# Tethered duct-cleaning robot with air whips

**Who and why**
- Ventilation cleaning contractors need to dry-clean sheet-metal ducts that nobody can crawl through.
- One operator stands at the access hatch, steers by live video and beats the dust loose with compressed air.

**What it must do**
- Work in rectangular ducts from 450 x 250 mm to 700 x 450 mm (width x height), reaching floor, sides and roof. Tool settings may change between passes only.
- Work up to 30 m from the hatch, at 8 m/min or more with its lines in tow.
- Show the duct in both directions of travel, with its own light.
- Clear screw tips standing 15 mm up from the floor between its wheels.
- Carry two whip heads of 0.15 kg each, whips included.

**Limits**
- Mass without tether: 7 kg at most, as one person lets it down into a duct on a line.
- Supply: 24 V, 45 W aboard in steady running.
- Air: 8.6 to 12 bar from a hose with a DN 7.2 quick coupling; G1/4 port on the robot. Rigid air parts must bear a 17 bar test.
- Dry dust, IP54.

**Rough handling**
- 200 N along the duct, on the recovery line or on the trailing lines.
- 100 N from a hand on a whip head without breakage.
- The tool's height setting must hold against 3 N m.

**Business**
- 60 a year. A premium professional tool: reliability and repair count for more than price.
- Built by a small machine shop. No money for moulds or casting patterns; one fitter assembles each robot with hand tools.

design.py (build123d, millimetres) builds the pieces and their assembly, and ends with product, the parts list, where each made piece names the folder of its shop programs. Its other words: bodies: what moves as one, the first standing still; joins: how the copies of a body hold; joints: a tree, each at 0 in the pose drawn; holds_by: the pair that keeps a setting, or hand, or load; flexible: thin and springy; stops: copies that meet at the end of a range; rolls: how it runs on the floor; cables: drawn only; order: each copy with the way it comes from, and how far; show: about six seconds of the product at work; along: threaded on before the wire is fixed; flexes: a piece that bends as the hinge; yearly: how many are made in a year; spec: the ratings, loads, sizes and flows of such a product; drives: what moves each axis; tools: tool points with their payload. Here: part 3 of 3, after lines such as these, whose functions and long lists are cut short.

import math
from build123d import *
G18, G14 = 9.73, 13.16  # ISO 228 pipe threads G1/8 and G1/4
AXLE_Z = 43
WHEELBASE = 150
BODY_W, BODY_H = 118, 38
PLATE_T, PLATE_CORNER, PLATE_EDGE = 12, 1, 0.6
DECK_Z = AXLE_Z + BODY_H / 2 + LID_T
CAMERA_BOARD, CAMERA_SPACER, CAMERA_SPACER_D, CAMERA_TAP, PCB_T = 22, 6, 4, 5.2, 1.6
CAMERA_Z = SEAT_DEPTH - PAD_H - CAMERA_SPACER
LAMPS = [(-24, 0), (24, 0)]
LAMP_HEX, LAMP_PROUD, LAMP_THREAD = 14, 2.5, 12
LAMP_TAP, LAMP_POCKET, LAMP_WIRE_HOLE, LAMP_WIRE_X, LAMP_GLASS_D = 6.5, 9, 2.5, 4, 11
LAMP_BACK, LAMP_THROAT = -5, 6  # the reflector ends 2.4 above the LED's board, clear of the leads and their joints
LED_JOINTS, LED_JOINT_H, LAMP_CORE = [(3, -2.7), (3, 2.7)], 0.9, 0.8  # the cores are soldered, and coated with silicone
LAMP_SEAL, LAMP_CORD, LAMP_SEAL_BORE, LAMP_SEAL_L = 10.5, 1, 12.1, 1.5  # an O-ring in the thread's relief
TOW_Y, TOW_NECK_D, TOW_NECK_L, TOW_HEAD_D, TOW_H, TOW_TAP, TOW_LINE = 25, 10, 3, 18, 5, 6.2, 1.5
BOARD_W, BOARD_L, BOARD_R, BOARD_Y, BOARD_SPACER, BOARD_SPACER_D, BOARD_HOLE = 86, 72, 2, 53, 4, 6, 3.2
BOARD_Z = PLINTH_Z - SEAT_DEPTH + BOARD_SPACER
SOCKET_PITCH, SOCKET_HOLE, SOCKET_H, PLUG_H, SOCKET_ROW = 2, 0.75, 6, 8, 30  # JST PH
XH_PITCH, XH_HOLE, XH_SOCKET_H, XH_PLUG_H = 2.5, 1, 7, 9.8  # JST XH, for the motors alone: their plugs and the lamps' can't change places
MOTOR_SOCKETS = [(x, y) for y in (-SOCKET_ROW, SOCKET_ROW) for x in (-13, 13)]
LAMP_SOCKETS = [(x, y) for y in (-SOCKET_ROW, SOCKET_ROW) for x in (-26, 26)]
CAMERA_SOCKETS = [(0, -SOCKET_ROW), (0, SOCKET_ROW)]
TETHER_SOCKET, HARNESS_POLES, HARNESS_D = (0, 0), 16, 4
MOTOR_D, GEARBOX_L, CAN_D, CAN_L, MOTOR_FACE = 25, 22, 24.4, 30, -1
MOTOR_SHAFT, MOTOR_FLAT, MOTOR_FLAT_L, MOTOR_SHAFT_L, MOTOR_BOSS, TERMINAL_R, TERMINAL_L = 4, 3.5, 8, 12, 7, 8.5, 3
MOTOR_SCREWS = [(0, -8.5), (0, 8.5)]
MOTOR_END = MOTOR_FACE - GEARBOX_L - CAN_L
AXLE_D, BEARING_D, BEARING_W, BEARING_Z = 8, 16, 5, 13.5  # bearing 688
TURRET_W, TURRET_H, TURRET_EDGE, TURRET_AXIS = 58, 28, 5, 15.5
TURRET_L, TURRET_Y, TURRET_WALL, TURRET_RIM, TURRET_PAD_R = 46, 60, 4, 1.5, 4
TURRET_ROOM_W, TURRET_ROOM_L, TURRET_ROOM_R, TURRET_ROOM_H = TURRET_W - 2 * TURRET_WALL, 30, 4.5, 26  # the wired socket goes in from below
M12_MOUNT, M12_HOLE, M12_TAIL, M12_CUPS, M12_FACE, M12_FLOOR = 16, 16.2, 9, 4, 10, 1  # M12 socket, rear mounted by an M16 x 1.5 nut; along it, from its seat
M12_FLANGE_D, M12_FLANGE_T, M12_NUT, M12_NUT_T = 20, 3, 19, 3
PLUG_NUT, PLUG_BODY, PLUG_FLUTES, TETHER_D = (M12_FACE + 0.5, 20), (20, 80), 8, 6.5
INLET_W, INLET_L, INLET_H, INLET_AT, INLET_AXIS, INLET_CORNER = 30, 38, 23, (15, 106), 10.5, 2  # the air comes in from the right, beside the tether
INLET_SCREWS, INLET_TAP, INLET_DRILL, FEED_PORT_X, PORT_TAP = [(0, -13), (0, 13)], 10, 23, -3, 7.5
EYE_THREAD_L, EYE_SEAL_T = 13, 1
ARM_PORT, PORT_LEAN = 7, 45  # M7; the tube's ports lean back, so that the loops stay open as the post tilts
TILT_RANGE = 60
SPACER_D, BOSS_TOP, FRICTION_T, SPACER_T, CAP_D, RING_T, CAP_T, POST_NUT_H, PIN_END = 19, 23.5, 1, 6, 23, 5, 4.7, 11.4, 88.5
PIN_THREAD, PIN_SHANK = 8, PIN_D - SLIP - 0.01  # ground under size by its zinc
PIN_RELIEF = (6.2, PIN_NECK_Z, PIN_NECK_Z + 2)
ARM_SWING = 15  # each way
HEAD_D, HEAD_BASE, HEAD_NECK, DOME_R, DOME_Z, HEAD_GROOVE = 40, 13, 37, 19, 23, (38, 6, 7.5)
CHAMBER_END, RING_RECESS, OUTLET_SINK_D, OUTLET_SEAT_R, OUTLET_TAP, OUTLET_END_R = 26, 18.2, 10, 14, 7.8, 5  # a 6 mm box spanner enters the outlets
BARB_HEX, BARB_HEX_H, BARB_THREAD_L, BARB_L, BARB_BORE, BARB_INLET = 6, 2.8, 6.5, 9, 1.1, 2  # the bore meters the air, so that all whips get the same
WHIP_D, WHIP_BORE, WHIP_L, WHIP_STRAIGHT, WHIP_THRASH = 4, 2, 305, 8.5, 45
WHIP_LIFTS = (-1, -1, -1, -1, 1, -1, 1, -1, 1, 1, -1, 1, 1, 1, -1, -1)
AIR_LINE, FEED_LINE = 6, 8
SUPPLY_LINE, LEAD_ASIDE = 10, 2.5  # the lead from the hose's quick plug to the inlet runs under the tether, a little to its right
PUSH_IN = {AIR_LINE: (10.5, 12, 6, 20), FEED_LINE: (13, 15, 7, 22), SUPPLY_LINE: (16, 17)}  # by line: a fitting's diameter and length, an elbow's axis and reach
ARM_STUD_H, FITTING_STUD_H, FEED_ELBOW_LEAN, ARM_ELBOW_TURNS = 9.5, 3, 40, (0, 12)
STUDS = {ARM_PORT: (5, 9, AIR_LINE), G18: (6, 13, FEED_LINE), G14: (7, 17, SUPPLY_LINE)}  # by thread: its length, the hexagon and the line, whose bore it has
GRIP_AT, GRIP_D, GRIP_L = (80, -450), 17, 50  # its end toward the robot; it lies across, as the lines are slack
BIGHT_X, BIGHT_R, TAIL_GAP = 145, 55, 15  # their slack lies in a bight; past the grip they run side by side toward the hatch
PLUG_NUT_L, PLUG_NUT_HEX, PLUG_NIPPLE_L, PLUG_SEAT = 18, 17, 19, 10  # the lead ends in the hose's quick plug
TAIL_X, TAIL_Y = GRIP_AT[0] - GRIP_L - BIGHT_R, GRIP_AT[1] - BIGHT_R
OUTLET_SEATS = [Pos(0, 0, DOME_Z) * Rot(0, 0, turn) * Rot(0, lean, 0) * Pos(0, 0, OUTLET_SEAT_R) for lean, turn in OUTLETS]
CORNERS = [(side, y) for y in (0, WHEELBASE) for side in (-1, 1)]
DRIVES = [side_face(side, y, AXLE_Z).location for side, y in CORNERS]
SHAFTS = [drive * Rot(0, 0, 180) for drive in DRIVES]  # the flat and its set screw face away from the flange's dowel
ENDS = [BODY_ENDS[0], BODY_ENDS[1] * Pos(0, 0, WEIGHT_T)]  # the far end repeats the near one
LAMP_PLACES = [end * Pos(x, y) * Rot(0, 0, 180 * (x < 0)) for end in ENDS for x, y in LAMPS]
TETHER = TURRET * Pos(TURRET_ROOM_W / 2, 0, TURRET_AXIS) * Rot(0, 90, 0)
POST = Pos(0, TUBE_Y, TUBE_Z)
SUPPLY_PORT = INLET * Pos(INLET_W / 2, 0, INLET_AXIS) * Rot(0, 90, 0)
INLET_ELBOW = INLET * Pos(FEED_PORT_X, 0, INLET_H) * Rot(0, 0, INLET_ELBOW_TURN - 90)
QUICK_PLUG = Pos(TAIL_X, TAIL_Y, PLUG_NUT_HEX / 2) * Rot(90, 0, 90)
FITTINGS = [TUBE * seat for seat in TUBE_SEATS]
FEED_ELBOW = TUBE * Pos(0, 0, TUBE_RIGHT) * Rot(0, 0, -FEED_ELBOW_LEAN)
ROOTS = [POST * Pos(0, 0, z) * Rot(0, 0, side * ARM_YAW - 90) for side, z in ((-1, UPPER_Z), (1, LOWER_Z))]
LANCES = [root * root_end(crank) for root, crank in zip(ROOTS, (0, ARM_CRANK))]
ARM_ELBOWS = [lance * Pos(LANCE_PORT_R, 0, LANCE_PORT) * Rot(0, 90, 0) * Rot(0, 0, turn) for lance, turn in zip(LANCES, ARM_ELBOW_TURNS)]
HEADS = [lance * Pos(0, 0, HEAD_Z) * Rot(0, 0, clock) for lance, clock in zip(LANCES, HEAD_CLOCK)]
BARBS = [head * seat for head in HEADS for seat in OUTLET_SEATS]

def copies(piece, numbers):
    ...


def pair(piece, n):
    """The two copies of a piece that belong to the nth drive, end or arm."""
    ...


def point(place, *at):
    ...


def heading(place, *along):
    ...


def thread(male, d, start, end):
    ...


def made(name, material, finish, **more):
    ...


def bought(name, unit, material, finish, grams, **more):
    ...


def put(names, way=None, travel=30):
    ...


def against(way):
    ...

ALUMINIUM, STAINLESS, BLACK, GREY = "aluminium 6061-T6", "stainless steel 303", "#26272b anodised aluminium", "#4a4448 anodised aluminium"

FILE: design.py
STRONG_ALUMINIUM, ALLOY_STEEL, NATURAL = "aluminium 7075-T6", "alloy steel 42CrMo4", "#c8cacc anodised aluminium"
GEARMOTOR = "planetary gear motor 25 mm, 24 V, 180:1 in three steel stages, 37 rpm, 0.67 N m at 0.3 A"
CORDSET = "moulded cable plug M12 A, 17 pins, straight, 30 V, 1.5 A, on twisted pairs"
PANEL_SOCKET = "circular connector M12 A, 17 pins, panel, rear mount, 30 V, 1.5 A, IP67"
FITTING, INLET_FITTING = (f"push-in fitting {size} mm tube, straight, compact, full bore, 20 bar" for size in ("M7, 6", "G1/4, 10"))
ARM_ELBOW, FEED_FITTING = "push-in elbow M7, 6 mm tube, long stud, full bore, 20 bar", "push-in elbow G1/8, 8 mm tube, compact, full bore, 20 bar"
COUPLING = "quick coupling DN 5 with its plug, G1/4, brass, 35 bar"
WHEELS = [f"{end} {side} wheel" for end in ("front", "rear") for side in ("left", "right")]
WHIPS = [f"{side} whip {letter}" for side in ("Left", "Right") for letter in "ABCDEFGH"]
ARMS = [("left arm", "Upper root-1", "Cable tie-1", "Cable tie-2"), ("right arm", "Lower root-1", "Cable tie-3", "Long cable tie-1")]
TOP, BELOW, RIGHT, LEFT, BACK = (0, 0, 1), (0, 0, -1), (1, 0, 0), (-1, 0, 0), (0, 1, 0)


def drive_steps(n):
    out = heading(DRIVES[n - 1], 0, 0, 1)
    bearings = [[f"{bearing} {side} ring-{n}" for side in ("inner", "outer")] for bearing in ("Cup bearing", "Bearing")]
    return [
        {"group": f"axle {n}", "steps": [put(f"Axle-{n}"), put(bearings[0], against(out), 15), put(bearings[1], out)]},
        {"group": f"housing {n}", "steps": [put(f"Bearing housing-{n}"), put(f"Lip seal-{n}", out, 10), put(f"@axle {n}", against(out), 40), put(f"Flange O-ring-{2 * n}", against(out), 10)]},
        {"group": f"plate {n}", "steps": [put(f"Motor plate-{n}"), put(f"Flange dowel-{n}", out, 15)]},
        {"group": f"drive {n}", "steps": [put([f"Gearbox-{n}", f"Motor-{n}", f"Motor shaft-{n}"]), put(f"@plate {n}", out), put(pair("Motor screw", n), out), put(f"Flange O-ring-{2 * n - 1}", against(out), 65),
                                          put(f"Coupling hub-{n}", out, 15), put(f"Set screw-{n}", heading(SHAFTS[n - 1], 1, 0, 0), 25), put(f"Coupling slider-{n}", out, 15)]},
        put(f"@drive {n}", out, 65), put(f"@housing {n}", out, 20), put(copies("Flange screw", range(4 * n - 3, 4 * n + 1)), out, 40)]


def end_steps(n):
    out = heading(ENDS[n - 1], 0, 0, 1)
    return [
        {"group": f"bezel {n}", "steps": [put(f"Camera bezel-{n}"), put(f"Camera window-{n}", against(out), 15)]},
        *({"group": f"lamp {k}", "steps": [put(f"Lamp reflector-{k}"), put(f"Lamp glass-{k}", out, 10), put(f"Lamp O-ring-{k}", against(out), 10)]} for k in (2 * n - 1, 2 * n)),
        {"group": f"end {n}", "steps": [put(f"End plate-{n}"), put(f"@bezel {n}", out, 15), put(pair("LED", n), out, 15), put(f"@lamp {2 * n - 1}", out, 15), put(f"@lamp {2 * n}", out, 15),
                                        put(pair("Camera spacer", n), against(out), 10), put(f"Camera-{n}", against(out), 25), put(pair("Camera screw", n), against(out), 20)]},
        *([put("End gasket-3", out, 10), put("Counterweight-1", out, 10)] if n == 2 else []),
        put(f"End gasket-{n}", out, 10), put(f"@end {n}", out, 25), put(pair("Plate screw" if n == 1 else "Weight screw", 1), out, 55)]


def wheel_steps(n):
    out = heading(DRIVES[n - 1], 0, 0, 1)
    return [
        {"group": f"tyre {n}", "steps": [put(f"Tyre-{n}"), put(f"Tyre foam-{n}", out, 35)]},
        {"group": f"wheel {n}", "steps": [put(f"Rim-{n}"), put(f"@tyre {n}", out, 35)]},
        put(f"Hub-{n}", out, 20), put(f"Hub pin-{n}", heading(DRIVES[n - 1], 1, 0, 0), 20), put(f"@wheel {n}", out, 35), put(f"Wheel washer-{n}", out, 15), put(f"Wheel nut-{n}", out, 15)]


def arm_steps(n):
    _, root, *ties = ARMS[n - 1]
    along, up = heading(LANCES[n - 1], 0, 0, 1), heading(LANCES[n - 1], 1, 0, 0)
    return [{"group": f"arm {n}", "steps": [put(root), put(f"Lance-{n}", along, 20), put(f"Spring pin-{n}", up, 25), put(f"Arm sleeve-{n}", along, 135), *({"put": [tie], "in_place": "tied"} for tie in ties),
                                            put([f"Arm elbow stud-{n}", f"Arm elbow body-{n}"], up, 15), put(f"Sealing ring-{n}", along, 10), put([f"Coupler-{n}", f"Coupler plug-{n}"], along, 20)]}]


def whip_steps(k):
    """A whip is crimped on its barb first; the box spanner passes over it."""
    out = heading(BARBS[k], 0, 0, 1)
    return [{"group": f"whip {k + 1}", "steps": [put(f"{WHIPS[k]}-1"), put(f"Ferrule-{k + 1}", against(out), 8), put(f"Barb-{k + 1}", against(out), 8)]}, put(f"@whip {k + 1}", out, 12)]


def head_steps(n):
    along = heading(HEADS[n - 1], 0, 0, 1)
    return [{"group": f"head {n}", "steps": [put(f"Whip head-{n}"), put(f"Sealing ring-{n + 2}", against(along), 10)]}, put(f"@head {n}", along, 15), *(step for k in range(8 * n - 8, 8 * n) for step in whip_steps(k))]


def lead(d, finish, *stops):
    """A cable through (point, direction) or (body, point, direction)."""
    return {"d": d, "finish": finish, "through": [[stop[0] if len(stop) == 3 else "frame", list(stop[-2]), list(stop[-1])] for stop in stops]}

def curve(centre, radius, out, along, angle):
    """Stops on an arc that starts on the side 'out' of its centre and sets off 'along'."""
    centre, out, along = Vector(centre), Vector(out), Vector(along)
    turns = [(math.cos(math.radians(a)), math.sin(math.radians(a))) for a in range(0, angle + 1, 45)]
    return [([round(v, 3) for v in centre + (out * c + along * s) * radius], [round(v, 3) for v in along * c - out * s]) for c, s in turns]


PLUG_Z, MOTOR_PLUG_Z = BOARD_Z + PCB_T + PLUG_H, BOARD_Z + PCB_T + XH_PLUG_H
OVER_Z = AXLE_Z + MOTOR_D / 2 + 2  # leads cross the motors at about this height


def to_plug(at, way, dx=0, rise=7, top=PLUG_Z):
    """The last bend of a lead that comes along y and drops into its plug."""
    x, y = at[0] + dx, BOARD_Y + at[1] - 0.5
    return ((x, y - way * rise, top + rise), (0, way, 0)), ((x, y, top), BELOW)


def motor_leads(n):
    (side, y), way = CORNERS[n], 1 if n < 2 else -1
    x, along = side * (BODY_W / 2 + MOTOR_END - TERMINAL_L / 2), (0, way, 0)
    return [lead(1.2, "red plastic", ((x, y + way, AXLE_Z + TERMINAL_R), along), ((x + side * 1.5, y + way * 7, PLUG_Z + 8), (side * 0.8, way, 0.3)), *to_plug(MOTOR_SOCKETS[n], way, -XH_PITCH / 2, top=MOTOR_PLUG_Z)),
            lead(1.2, "black plastic", ((x, y + way, AXLE_Z - TERMINAL_R), along), ((x - side * 1.5, y + way * 8, AXLE_Z), TOP), ((x + side, y + way * 15, MOTOR_PLUG_Z + 5), (side * 0.5, way, 0.3)),
                 *to_plug(MOTOR_SOCKETS[n], way, XH_PITCH / 2, 5, MOTOR_PLUG_Z)[(n < 2):])]


def lamp_leads(n):
    """Two cores, each from its joint on the LED's board, down the hole beside it and over the motor to the plug."""
    way, place, bend, leads = 1 if n < 2 else -1, LAMP_PLACES[n], 3 * LAMP_CORE, []
    hole, axle, along = Vector(LAMP_WIRE_X, 0, PLATE_T - LAMP_POCKET + PCB_T + LED_JOINT_H + LAMP_CORE / 3), CORNERS[n][1], (0, way, 0)
    middle = point(place, *hole)[0]
    socket = min(LAMP_SOCKETS[n // 2 * 2:][:2], key=lambda at: abs(at[0] - middle))
    for pole, colour, joint in zip((-1, 1), ("red", "black"), LED_JOINTS):
        x, inward = middle + pole * LAMP_CORE * 0.7, heading(place, *(hole - Vector(*joint, hole.Z)).normalized())
        leads.append(lead(LAMP_CORE, f"{colour} plastic", *curve(point(place, *joint, hole.Z - bend), bend, against(along), inward, 90),
                          ((x, axle - way * 25, AXLE_Z), along), ((x, axle - way * 16, AXLE_Z + 7), (0, way * 0.6, 1)), ((x, axle, OVER_Z), along), *to_plug(socket, way, pole)))
    return leads


def camera_lead(n):
    way = 1 if n == 0 else -1
    return lead(2, "grey plastic", (point(ENDS[n], 0, 0, CAMERA_Z - PCB_T - 3), (0, way, 0)), ((0, n * WHEELBASE, AXLE_Z + 3), (0, way, 0.5)), *to_plug(CAMERA_SOCKETS[n], way, rise=8))


def harness():
    """From the tether socket down through the lid's slot, round a loop that lets the lid lift, and into its plug."""
    x, top, low, loop, rise, far = TURRET_ROOM_W / 2 - M12_TAIL - M12_CUPS, DECK_Z + TURRET_AXIS, OVER_Z - 0.5, 15, 3 * HARNESS_D, 110
    return lead(HARNESS_D, "black plastic", *curve((x, TURRET_Y, (top + low) / 2), (top - low) / 2, TOP, LEFT, 180)[:-1], *curve((x, TURRET_Y + loop, low), loop, against(BACK), RIGHT, 90),
                *curve((x, far, low), loop, RIGHT, BACK, 180), *curve((0, BOARD_Y - 0.5 + rise, PLUG_Z), rise, TOP, against(BACK), 90))


def tow_line():
    """A wire rope with an eye round the tow stud's neck; it runs to the grip on tether and air lead."""
    r, z = (TOW_NECK_D + TOW_LINE) / 2, AXLE_Z - BODY_H / 2 - TOW_NECK_L / 2
    return lead(TOW_LINE, "#6c6e70 stainless steel", ((TOW_LINE, TOW_Y - 22, z), BACK), *curve((0, TOW_Y, z), r, RIGHT, BACK, 180), ((0, TOW_Y - 22, z), against(BACK)), ((12, -130, 1), (0.1, -1, 0)), (GRIP[0][0], (-0.3, -0.95, 0.1)))


def mouth(elbow, stud, line=AIR_LINE):
    *_, axis, reach = PUSH_IN[line]
    return point(elbow, reach - 2, 0, stud + axis), heading(elbow, 1, 0, 0)


def into(fitting, line=AIR_LINE):
    return point(fitting, 0, 0, FITTING_STUD_H + PUSH_IN[line][1] - 2), heading(fitting, 0, 0, -1)


def thrash(beat, angle=WHIP_THRASH):
    return {whip.lower(): angle * ((k + beat) % 2) for k, whip in enumerate(WHIPS)}


def sweep_step(beat):
    return {"move": {"roll": 25 * beat, **thrash(beat)}, "seconds": 0.25, "steady": True}


def beneath(stops):
    """The air lead's stops where it runs under the tether."""
    return [((x + LEAD_ASIDE, y, z - (TETHER_D + SUPPLY_LINE) / 2), way) for (x, y, z), way in stops]


TAPE = [((134, -35, 64), (-0.03, -0.94, -0.33)), ((127, -95, 49), (-0.1, -0.98, -0.17)), ((121, -165, 41), (-0.12, -0.99, -0.07))]
ON_LEAD = SUPPLY_LINE + TETHER_D / 2
BIGHT = [((115, -215, 34), (0.05, -0.98, -0.2)), *curve((BIGHT_X, GRIP_AT[1] + BIGHT_R, ON_LEAD), BIGHT_R, Vector(2, 1).normalized(), Vector(1, -2).normalized(), 90),
         *(((GRIP_AT[0] - run, GRIP_AT[1], ON_LEAD), LEFT) for run in (0, GRIP_L))]
GRIP = [((GRIP_AT[0] - run, GRIP_AT[1], GRIP_D / 2), LEFT) for run in (0, GRIP_L)]
SUPPLY_ENDS = into(SUPPLY_PORT, SUPPLY_LINE)[0], point(QUICK_PLUG, 0, 0, PLUG_SEAT)
FEED_ENDS = [mouth(elbow, FITTING_STUD_H, FEED_LINE) for elbow in (FEED_ELBOW, INLET_ELBOW)]

product = {
    "name": "Tethered duct robot with two air whips",
    "yearly": 60,
    "pieces": {
        **made("Body", ALUMINIUM, BLACK), **made("Lid", ALUMINIUM, "#3c4654 anodised aluminium"),
        **made("End plate", ALUMINIUM, "#62666f anodised aluminium", threads=[thread(False, LAMP_THREAD, (x, y, PLATE_T - LAMP_SEAL_L), (x, y, PLATE_T - LAMP_TAP)) for x, y in LAMPS]),
        **made("Lid gasket", "rubber EPDM", "black rubber"), **made("End gasket", "rubber EPDM", "black rubber"), **made("Housing gasket", "rubber EPDM", "black rubber"),
        **made("Camera bezel", ALUMINIUM, BLACK), **made("Lamp reflector", ALUMINIUM, "polished aluminium", threads=[thread(True, LAMP_THREAD, (0, 0, LAMP_BACK), (0, 0, -LAMP_SEAL_L))]),
        **made("Counterweight", "mild steel S235", "#2b2c30 zinc steel"), **made("Tow stud", STAINLESS, "stainless steel"), **made("Terminal board", "FR4", "green plastic"),
        **made("Tether housing", ALUMINIUM, NATURAL), **made("Air inlet", ALUMINIUM, BLACK, threads=[thread(False, G14, (INLET_W / 2, 0, INLET_AXIS), (INLET_W / 2 - INLET_TAP, 0, INLET_AXIS))]),
        **made("Motor plate", ALUMINIUM, BLACK), **made("Bearing housing", ALUMINIUM, BLACK), **made("Axle", STAINLESS, "stainless steel"),
        **made("Coupling hub", STAINLESS, "stainless steel"), **made("Coupling slider", "phosphor bronze", "bronze"),
        **made("Hub", ALUMINIUM, "aluminium"), **made("Rim", ALUMINIUM, NATURAL),
        **made("Cross tube", STAINLESS, "#77706c polished stainless steel"), **made("Saddle", ALUMINIUM, BLACK), **made("Pillow", ALUMINIUM, NATURAL),
        **made("Post block", STRONG_ALUMINIUM, GREY), **made("Friction washer", "phosphor bronze", "bronze"),
        **made("Post pin", ALLOY_STEEL, "zinc steel", threads=[thread(True, PIN_THREAD, (0, 0, PIN_END), (0, 0, PIN_RELIEF[2]))]),
        **made("Arm spacer", ALUMINIUM, GREY), **made("Pressure ring", ALUMINIUM, BLACK), **made("Spring cap", ALUMINIUM, BLACK),
        **made("Upper root", STRONG_ALUMINIUM, GREY), **made("Lower root", STRONG_ALUMINIUM, GREY), **made("Lance", STRONG_ALUMINIUM, BLACK), **made("Arm sleeve", "rubber EPDM", "#3d3c41 rubber"),
        **made("Whip head", ALUMINIUM, "#241e22 anodised aluminium", threads=[thread(False, 5, point(seat, 0, 0, 0), point(seat, 0, 0, -OUTLET_TAP)) for seat in OUTLET_SEATS]),
        **made("Barb", "brass C360", "brass", threads=[thread(True, 5, (0, 0, -BARB_THREAD_L), (0, 0, 0))]),
        **{name: {"bought": size, "finish": "stainless steel"} for name, size in {
            "Lid screw": "ISO4762 M3x12", "Flange screw": "ISO4762 M3x12", "Housing screw": "ISO4762 M3x12", "Weight screw": "ISO4762 M5x50", "Plate screw": "ISO4762 M5x16", "Camera screw": "ISO4762 M2x12",
            "Foot screw": "ISO4762 M4x16", "Pillow screw": "ISO4762 M4x20", "Clamp screw": "ISO4762 M4x12", "Motor screw": "ISO10642 M3x8", "Tube screw": "ISO10642 M4x12", "Board screw": "ISO7045 M3x10",
            "Tow screw": "ISO10642 M4x10", "Set screw": "ISO4026 M4x4", "Wheel nut": "ISO10511 M4", "Wheel washer": "ISO7089 M4", "Hub pin": "ISO2338 2x10", "Flange dowel": "ISO2338 3x10", "Foot dowel": "ISO2338 3x10"}.items()},
        **bought("Post nut", "flange lock nut DIN 6926 M8, nylon insert, class 8, zinc plated", "zinc steel", "zinc steel", 9, threads=[thread(False, PIN_THREAD, (0, 0, 0), (0, 0, POST_NUT_H))]),
        "Stop dowel": {"bought": "ISO2338 4x55", "finish": "steel"},
        "Bearing inner ring": {"bought": "BEARING 688"}, "Bearing outer ring": {"bought": "BEARING 688"},
        "Cup bearing inner ring": {"bought": "BEARING 6803"}, "Cup bearing outer ring": {"bought": "BEARING 6803"},
        "Flange O-ring": {"bought": "ORING 30x1.5"}, "Lamp O-ring": {"bought": "ORING 10.5x1"},
        **bought("Gearbox", GEARMOTOR, "steel", "steel", 52, threads=[thread(False, 3, (x, y, MOTOR_FACE), (x, y, MOTOR_FACE - 6)) for x, y in MOTOR_SCREWS]),
        **bought("Motor", GEARMOTOR, "zinc steel", "grey zinc steel", 54), **bought("Motor shaft", GEARMOTOR, "steel C45", "steel", 1.8),
        **bought("Lip seal", "rotary shaft seal 8 x 15 x 3, nbr", "rubber NBR", "black rubber", 0.6),
        **bought("Tyre", "model-car tyre 2.2 inch, pin tread, 86 x 28", "rubber NR", "#63676b rubber", 34), **bought("Tyre foam", "foam insert for a 2.2 inch tyre", "foam", "grey foam", 4),
        **bought("Camera", "board camera 22 x 22, 1/3 inch colour, PAL, M12 lens, 12 V 0.6 W", "glass epoxy, plastic and glass", "black plastic", 9),
        **bought("Camera window", "glass disc 14 x 1", "glass", "clear", 0.4), **bought("Lamp glass", "glass disc 11 x 1", "glass", "clear", 0.25),
        **bought("Camera spacer", "spacer sleeve 4 x 2.2 x 6, aluminium", "aluminium", "aluminium", 0.14),
        **bought("LED", "white LED 3 W on a 10 mm aluminium board, run at 700 mA, 2.2 W", "aluminium", "white plastic", 0.4),
        **bought("Board spacer", "aluminium round spacer M3 x 4, plain, outside 6", "aluminium", "aluminium", 0.22),
        **bought("Harness socket", "JST PH board socket, 16 poles, 2 A", "pa66", "white plastic", 0.9), **bought("Harness plug", "JST PH plug, 16 poles, 2 A", "pa66", "white plastic", 1.1),
        **bought("Motor socket", "JST XH board socket, 2 poles, 3 A", "pa66", "white plastic", 0.25), **bought("Motor plug", "JST XH plug, 2 poles, 3 A", "pa66", "white plastic", 0.25),
        **bought("Two-pole socket", "JST PH board socket, 2 poles, 2 A", "pa66", "white plastic", 0.15), **bought("Two-pole plug", "JST PH plug, 2 poles, 2 A", "pa66", "white plastic", 0.15),
        **bought("Three-pole socket", "JST PH board socket, 3 poles, 2 A", "pa66", "white plastic", 0.2), **bought("Three-pole plug", "JST PH plug, 3 poles, 2 A", "pa66", "white plastic", 0.2),
        **bought("Tether socket", PANEL_SOCKET, "brass, nickel plated", "nickel", 20.7, threads=[thread(True, M12_MOUNT, (0, 0, 0), (0, 0, M12_FACE)), thread(False, 12, (0, 0, M12_FACE), (0, 0, M12_FLOOR))]),
        **bought("Socket nut", "hex lock nut M16x1.5, 19 across flats, 3 high", "brass, nickel plated", "nickel", 2.8, threads=[thread(False, M12_MOUNT, (0, 0, 0), (0, 0, M12_NUT_T))]),
        **bought("Tether plug", CORDSET, "TPU", "#f0b81c plastic", 12), **bought("Tether plug nut", CORDSET, "brass, nickel plated", "nickel", 9, threads=[thread(True, 12, (0, 0, M12_FLOOR + 0.5), (0, 0, M12_FACE))]),
        **bought("Tether eye", "eye bolt M6, ring 28 x 16, stainless A2", "stainless steel", "stainless steel", 22, threads=[thread(True, 6, (0, 0, 0), (0, 0, -EYE_THREAD_L))]),
        **bought("Eye seal", "bonded seal M6, 6.7 x 11 x 1, nitrile, 400 bar", "zinc steel", "zinc steel", 0.34),
        **bought("Inlet plug", "quick plug DN 7.2 with a union nut for 10 mm tube, brass, 35 bar", "brass", "brass", 32),
        **{name: piece for fitting, unit, d, finish, grams, body_grams in (
            ("Fitting", FITTING, ARM_PORT, "#202022 nickel", 2.2, 1), ("Inlet fitting", INLET_FITTING, G14, "nickel", 11, 2.2), ("Feed elbow", FEED_FITTING, G18, "nickel", 5.5, 3), ("Arm elbow", ARM_ELBOW, ARM_PORT, "nickel", 5.5, 2))
           for name, piece in {**bought(f"{fitting} stud", unit, "brass", finish, grams, threads=[thread(True, d, (0, 0, 0), (0, 0, -STUDS[d][0]))]), **bought(f"{fitting} body", unit, "pbt", "black plastic", body_grams)}.items()},
        **bought("Coupler", COUPLING, "brass", "brass", 48, threads=[thread(True, G14, (0, 0, 0), (0, 0, -10))]), **bought("Coupler plug", COUPLING, "brass", "brass", 22, threads=[thread(True, G14, (0, 0, 0), (0, 0, -9))]),
        **bought("Sealing ring", "sealing ring G1/4, 18 x 13.3 x 1.5, nylon", "pa6", "white plastic", 0.2),
        **bought("Disc spring", "disc spring DIN 2093 B, 20 x 10.2 x 0.8, free height 1.35, 748 N", "spring steel", "blackened steel", 1.5, flexible=True),
        **bought("Spring pin", "slotted spring pin ISO 8752 3 x 16, heavy duty, 6.32 kN", "spring steel", "blackened steel", 0.53, flexible=True),
        **bought("Cable tie", "cable tie 3.6 x 140, nylon, 180 N", "pa66", "black plastic", 0.7, flexible=True), **bought("Long cable tie", "cable tie 3.6 x 200, nylon, 180 N", "pa66", "black plastic", 0.9, flexible=True),
        **bought("Ferrule", "crimp ferrule for 4 mm tube, 4.8 x 5.7, blackened brass", "brass", "#202022 brass", 0.3),
        **{name: {"bought": "air whip, polyurethane tube 4 x 2, 80 Shore A, 305 long", "material": "TPU", "finish": "#2a2422 rubber", "grams": 3.4, "flexible": True} for name in WHIPS},
    },
    "bodies": {
        "frame": ["Body-1"],
        **{wheel: [f"{piece}-{n}" for piece in ("Axle", "Motor shaft", "Coupling hub", "Set screw", "Coupling slider", "Cup bearing inner ring", "Bearing inner ring",
                                                "Hub", "Hub pin", "Rim", "Tyre", "Tyre foam", "Wheel washer", "Wheel nut")] for n, wheel in enumerate(WHEELS, 1)},
        "post": ["Post block-1", "Post pin-1", "Stop dowel-1", "Arm spacer-1", "Pressure ring-1", "Spring cap-1", "Post nut-1", *pair("Disc spring", 1), *pair("Clamp screw", 1), *copies("Friction washer", range(1, 5))],
        **{arm: [*own, *(f"{piece}-{n}" for piece in ("Lance", "Spring pin", "Arm sleeve", "Arm elbow stud", "Arm elbow body", "Sealing ring", "Coupler", "Coupler plug", "Whip head")),
                 f"Sealing ring-{n + 2}", *(copy for piece in ("Barb", "Ferrule") for copy in copies(piece, range(8 * n - 7, 8 * n + 1)))] for n, (arm, *own) in enumerate(ARMS, 1)},
        **{whip.lower(): [f"{whip}-1"] for whip in WHIPS},
    },
    "joins": [
        *([f"{bearing} inner ring-{n}", f"Axle-{n}", "press"] for bearing in ("Cup bearing", "Bearing") for n in range(1, 5)),
        *([f"{a}-{n}", f"{b}-{n}", how] for n in range(1, 5) for a, b, how in (("Lip seal", "Bearing housing", "press"), ("Tyre", "Rim", "glue"), ("Lamp glass", "Lamp reflector", "glue"))),
        *([f"Flange dowel-{n}", f"Motor plate-{n}", "press"] for n in range(1, 5)), *([f"Foot dowel-{n}", "Lid-1", "press"] for n in range(1, 5)),
        ["Stop dowel-1", "Post pin-1", "glue"],
        *([f"LED-{n}", f"End plate-{(n + 1) // 2}", "glue"] for n in range(1, 5)),  # thermal adhesive
        *([f"{a}-{n}", f"{b}-{n}", how] for n in (1, 2) for a, b, how in (("Camera bezel", "End plate", "glue"), ("Camera window", "Camera bezel", "glue"), ("Arm sleeve", "Lance", "press"))),
        *([f"{kind} socket-{n}", other, how] for kind, count in (("Harness", 1), ("Motor", 4), ("Two-pole", 4), ("Three-pole", 2)) for n in range(1, count + 1) for other, how in (("Terminal board-1", "solder"), (f"{kind} plug-{n}", "press"))),
        # An elbow's body is snapped on its stud as sold, and swivels stiffly to follow its line
        *([f"{elbow} body-{n}", f"{elbow} stud-{n}", "press"] for elbow in ("Feed elbow", "Arm elbow") for n in (1, 2)),
        *([f"Spring pin-{n}", root, "press"] for n, (_, root, *_) in enumerate(ARMS, 1)),
        *([tie, f"Arm sleeve-{n}", "tie"] for n, (_, _, *ties) in enumerate(ARMS, 1) for tie in ties),
        *([f"{whip}-1", f"Barb-{n}", "press"] for n, whip in enumerate(WHIPS, 1)),  # stretched over the barb
        *([f"Ferrule-{n}", other, "crimp"] for n, whip in enumerate(WHIPS, 1) for other in (f"Barb-{n}", f"{whip}-1")),
    ],
    # Barbs are set in thread sealant. The clamp screws, the lid's screws and the board's go in dry; the other screws and the eye take thread locker.
    # The wheel nuts take 0.6 N m past the drag of their inserts, in service too: pin and hexagon drive the wheel, and a screw's full torque would stretch the axle's end.
    # Tilt and swing are set by hand before a pass.
    # Tilt: with 0.8 N m on the two clamp screws it holds 15 N m, against 2 N m of arms, payload and jets. At a full 2.7 N m the block's nose, 39 mm2, bears 215 MPa.
    "joints": [
        *({"name": wheel, "type": "hinge", "on": "frame", "moves": wheel, "at": point(drive, 0, 0, BEARING_Z), "axis": [1, 0, 0]} for wheel, drive in zip(WHEELS, DRIVES)),
        {"name": "tilt", "type": "hinge", "on": "frame", "moves": "post", "at": point(POST, 0, 0, 0), "axis": [-1, 0, 0], "range": [0, TILT_RANGE], "holds_by": ["Post block-1", "Cross tube-1"]},
        {"name": "left swing", "type": "hinge", "on": "post", "moves": "left arm", "at": point(ROOTS[0], 0, 0, 0), "axis": [0, 0, -1], "range": [-ARM_SWING, ARM_SWING], "holds_by": ["Friction washer-4", "Upper root-1"]},
        {"name": "right swing", "type": "hinge", "on": "post", "moves": "right arm", "at": point(ROOTS[1], 0, 0, 0), "axis": [0, 0, 1], "range": [-ARM_SWING, ARM_SWING], "holds_by": ["Friction washer-2", "Lower root-1"]},
        # The air that leaves a whip's open end makes it thrash at random along its whole length
        *({"name": whip.lower(), "type": "hinge", "on": ARMS[k // 8][0], "moves": whip.lower(), "at": point(BARBS[k], 0, 0, BARB_L), "axis": heading(BARBS[k], 0, 0, WHIP_LIFTS[k]), "range": [0, WHIP_THRASH],
           "flexes": f"{whip}-1", "holds_by": "load"} for k, whip in enumerate(WHIPS)),
    ],
    "stops": [
        *({"joint": "tilt", "at": at, "between": ["Post block-1", "Lid-1"]} for at in (0, TILT_RANGE)),
        *({"joint": joint, "at": at, "between": [root, "Stop dowel-1"]} for joint, root in (("left swing", "Upper root-1"), ("right swing", "Lower root-1")) for at in (-ARM_SWING, ARM_SWING)),
    ],
    # 37 rpm on 86 mm tyres is 10 m/min, and 9.3 with 30 m in tow. Hose (19 N) and tether (9 N) then drag with 28 N; the tyres slip at 38 N.
    # With the payload and the arms swung in, its 5.9 kg lie 45 mm behind the front axle and 69 mm high: 30% on the rear wheels, and 2.6 N m against tipping.
    # All drag comes through the tow line, 22 mm above the floor: it takes 0.9 N m of that at most, so the tyres slip while the rear axle still bears 11 N.
    # The rear would lift at 33 degrees downhill or 6.4 m/s2; the bridges' ramp gives 0.6 m/s2.
    # The front drives set the size: in tow each gives 0.42 N m at 0.19 A, and its tyre slips at 0.66 N m, within its rating.
    # Each motor has a bridge of its own, ramped over 0.3 s and limited to 0.45 A or 1 N m; after 2 s there, the limit falls back to 0.3 A.
    # Its fuse is for a short in motor or lead: it holds 0.5 A, and still 0.37 A at 60 C.
    # The coupling passes torque as a couple, with no side force on the gearbox: at 1 N m each dog bears 68 N, or 24 MPa on the bronze. Its lash is about 1 degree each way.
    "drives": [{"joint": wheel, "by": [f"Gearbox-{n}", f"Motor shaft-{n}"], "rated": 0.67, "peak": 1.0, "speed": 220} for n, wheel in enumerate(WHEELS, 1)],
    "tools": [{"on": f"Whip head-{n}", "at": point(head_place, 0, 0, DOME_Z), "payload_kg": 0.15} for n, head_place in enumerate(HEADS, 1)],
    "rolls": {"along": [0, -1, 0], "wheels": [[wheel, f"Tyre-{n}"] for n, wheel in enumerate(WHEELS, 1)]},
    # Rails. The control box at the tether's far end is left out; it holds the 24 V supply, four H-bridges, the dimmer, two differential video
    # receivers and a latching stop button, which cuts all bridges and vents the air valve. The tether's poles bear 1.5 A each; pole 17 is spare.
    #   Left drives, +-24 V, each 0.3 A rated, 0.45 A at its bridge's limit: poles 3, 4 and 5, 6 - harness - J1 - F2, F4 - J2, J4 - red and black leads - Motor-1, Motor-3
    #   Right drives, the same: poles 13, 14 and 15, 16 - harness - J1 - F3, F5 - J3, J5 - red and black leads - Motor-2, Motor-4
    #   Auxiliary 24 V, 0.6 A (0.7 A at the end of 30 m, where 18.6 V are left): poles 1, 2 - harness - J1 - F1, 1 A - D1 - both converters
    #   Lamps, 12.8 V, 700 mA from the driver U2 and Q1, dimmed over pole 7: J6 to J9 in series - red and black leads - LED-1 to LED-4
    #   Dimming, pulses of 0 and 10 V from the box: pole 7 - J1 - R2 - D4, D5, which clamp them to the board's own ground and U2's supply - U2
    #   Cameras, 12 V, 0.14 A from the regulator U1: J10, J11 - grey leads - Camera-1, Camera-2, and their line drivers U3, U4
    #   Video, balanced, on the twisted pairs 8, 9 and 10, 11, which carry no supply current
    #   Plugs: motors JST XH, lamps JST PH with two poles, cameras JST PH with three. The four lamps are alike and in series, so each may take any lamp socket
    #   Earth: pole 12 - J1 - H4 - spacer - its bare seat in the body - lid screws on bare seats - lid; from there through the bare fits and threads
    #   of dowel, pillow, cross tube, block, pin, roots, lances and couplings to the heads. There are no brakes, encoders or fans.
    # Air: inlet plug DN 7.2 - lead (44 mm2) - inlet - feed line (28 mm2) - cross tube - two loops (25 mm2) - lances - couplings - heads - sixteen barbs (15 mm2) - whips.
    # From 8.6 to 12 bar at the plug it takes 960 to 1340 L/min; the heads hold 5.6 to 7.9 bar, and each whip's jet is 0.4 to 0.6 N.
    # The supply hose, 10 mm inside, goes on beside the tether; it is left out with the compressor and its foot valve. The last four cables are the air lines: lead, 10 x 7.5, and
    # feed, 8 x 6, of polyamide 12 for 19 bar, and the loops of soft polyamide, 6 x 4, for 17 bar and bends of 15 mm. The loops, 185 and 215 long, hang free and keep 20 mm of radius
    "cables": [
        lead(TETHER_D, "#f0b81c plastic", (point(TETHER, 0, 0, PLUG_BODY[1] - 2), RIGHT), ((128, 46, 85), (0.55, -0.75, -0.35)), *TAPE, *BIGHT,
             *(((TAIL_X + TAIL_GAP, TAIL_Y - run, z), against(BACK)) for run, z in ((0, SUPPLY_LINE), (GRIP_L, TETHER_D / 2)))),
        lead(TETHER_D + 1.5, "#707a86 plastic", *TAPE), lead(SUPPLY_LINE + 0.5, "#707a86 plastic", *beneath(TAPE)),
        # One grip holds tether and air lead, and the tow line holds the grip. With the tow line taut, both lines keep 85 mm of slack, and some up to
        # 30 degrees to either side; so neither plug nor fitting takes a pull, and the drag of hose and tether acts low and on the middle line
        lead(GRIP_D, "stainless steel", *GRIP), tow_line(),
        harness(),
        *(wire for n in range(4) for wire in motor_leads(n)),
        *(wire for n in range(4) for wire in lamp_leads(n)),
        *(camera_lead(n) for n in range(2)),
        lead(SUPPLY_LINE, "black plastic", (SUPPLY_ENDS[0], RIGHT), *curve((85, INLET_AT[1] - BIGHT_R, DECK_Z + INLET_AXIS), BIGHT_R, BACK, RIGHT, 45), ((141, 45, 76), (0, -0.96, -0.27)), *beneath(TAPE + BIGHT),
             (point(QUICK_PLUG, 0, 0, 0), against(BACK)), (SUPPLY_ENDS[1], against(BACK))),
        lead(FEED_LINE, "black plastic", FEED_ENDS[0], ((57, 40, 121), (-0.35, 0.92, -0.05)), (FEED_ENDS[1][0], against(FEED_ENDS[1][1]))),
        lead(AIR_LINE, "black plastic", ("left arm", *mouth(ARM_ELBOWS[0], ARM_STUD_H)), ("left arm", (-32, -59.5, 170), (0.5, 0.8, 0.35)), ((-26.5, 42, 140.5), (-0.05, -0.15, -1.1)), into(FITTINGS[0])),
        lead(AIR_LINE, "black plastic", ("right arm", *mouth(ARM_ELBOWS[1], ARM_STUD_H)), ((18, 57.5, 148), (-0.05, 0.35, -0.95)), ((19.5, 55.5, 127), (0.2, -0.55, -0.9)), into(FITTINGS[1])),
    ],
    "order": [
        put("Body-1"), put("Tow stud-1", BELOW, 10), put("Tow screw-1", BELOW, 15),
        *(step for n in range(1, 5) for step in drive_steps(n)),
        put(copies("Board spacer", range(1, 5)), TOP, 45),
        {"group": "board", "steps": [put("Terminal board-1"), put(["Harness socket-1", *copies("Motor socket", range(1, 5)), *copies("Two-pole socket", range(1, 5)), *pair("Three-pole socket", 1)], TOP, 10)]},
        put("@board", TOP, 40), put(copies("Board screw", range(1, 5)), TOP, 40),
        *end_steps(1), *end_steps(2),
        put([*copies("Motor plug", range(1, 5)), *copies("Two-pole plug", range(1, 5)), *pair("Three-pole plug", 1)], TOP),
        # The harness comes wired. Its socket goes up into the housing and stands still while the nut is turned; its plug drops through gasket and lid, and goes on the board before the lid is lowered
        {"group": "turret", "steps": [put("Tether housing-1"), {"put": ["Tether socket-1"], "path": [[-M12_FACE - 2, 0, 0], [0, 0, -TURRET_H]]}, put("Socket nut-1", RIGHT, 15)]},
        {"group": "lid", "steps": [put("Lid-1"), put(copies("Foot dowel", range(1, 5)), TOP, 10), put("Housing gasket-1", TOP, 10), put("@turret", TOP, 10), put(pair("Housing screw", 1), BELOW)]},
        put("Lid gasket-1", TOP, 10), put("Harness plug-1", TOP), put("@lid", TOP, 20), put(copies("Lid screw", range(1, 7)), TOP, 50), put("Eye seal-1", TOP, 10), put("Tether eye-1", TOP),
        {"group": "inlet", "steps": [put("Air inlet-1"), put(["Inlet fitting stud-1", "Inlet fitting body-1"], RIGHT)]},
        put("@inlet", TOP), put(pair("Foot screw", 2), TOP, 40), put(["Feed elbow stud-2", "Feed elbow body-2"], TOP, 15),
        {"group": "pin", "steps": [put("Post pin-1"), put("Stop dowel-1", BACK, 10)]},
        {"group": "post", "steps": [put("Post block-1"), put("@pin", BELOW, 110)]},
        {"group": "tool mount", "steps": [put("Cross tube-1"), put("@post", RIGHT, 75), put(pair("Clamp screw", 1), TOP), put("Saddle-1", BELOW, 15), put(pair("Tube screw", 1), BELOW), put("Pillow-1", RIGHT, 15),
                                          put(["Feed elbow stud-1", "Feed elbow body-1"], RIGHT, 15), *(put([f"Fitting stud-{n}", f"Fitting body-{n}"], heading(FITTINGS[n - 1], 0, 0, 1), 15) for n in (1, 2))]},
        put("@tool mount", TOP, 45), put(pair("Foot screw", 1) + pair("Pillow screw", 1), TOP, 40),
        *(step for n in range(1, 5) for step in wheel_steps(n)),
        *arm_steps(1), *arm_steps(2),
        *(put(name, TOP, 75) for name in ("Friction washer-1", "@arm 2", "Friction washer-2", "Arm spacer-1", "Friction washer-3", "@arm 1", "Friction washer-4", "Pressure ring-1", *pair("Disc spring", 1), "Spring cap-1", "Post nut-1")),
        *head_steps(1), *head_steps(2),
        put(["Tether plug-1", "Tether plug nut-1"], RIGHT, 15), put("Inlet plug-1", LEFT, 15),
    ],
    "show": [
        {"light": True, "seconds": 0.3},
        *(sweep_step(beat) for beat in range(1, 7)),
        {"move": {"roll": 0, **thrash(0, 0)}, "seconds": 1, "steady": True},
        {"move": {"tilt": 35, "left swing": ARM_SWING, "right swing": ARM_SWING}, "seconds": 1},
        *(sweep_step(beat) for beat in range(1, 7)),
        {"move": {"roll": 0, **thrash(0, 0)}, "seconds": 1, "steady": True},
        {"move": {"tilt": 0, "left swing": 0, "right swing": 0}, "seconds": 0.6},
    ],
    "spec": {"grams": 5000, "volts": 24, "watts": 45, "ip": 54, "mates": [["Air inlet-1", "G1/4"]],
             "flows": [{"of": "air", "bar": 12, "in": start, "out": end, "bore": bore} for start, end, bore in (
                 (SUPPLY_ENDS[0], FEED_ENDS[1][0], 5.5),
                 *((FEED_ENDS[0][0], into(FITTINGS[n])[0], 3.5) for n in (0, 1)),
                 *((mouth(ARM_ELBOWS[n], ARM_STUD_H)[0], point(BARBS[8 * n], 0, 0, BARB_L + 1), 1) for n in (0, 1)))],
             "loads": [{"on": "Tether eye-1", "newtons": 200, "way": [0, 1, 0]}, {"on": "Tow stud-1", "newtons": 200, "way": [0, -1, 0]}, {"joint": "tilt", "newton_metres": 3},
                       *({"on": f"Whip head-{n}", "newtons": 100, "way": way} for n, way in ((1, [0, 0, -1]), (2, [0.8, 0.6, 0]))),  # a hand on a head
                       {"in": "Cross tube-1", "bar": 17}, {"in": "Whip head-1", "bar": 17}, {"in": "Lance-1", "bar": 17}]},
}
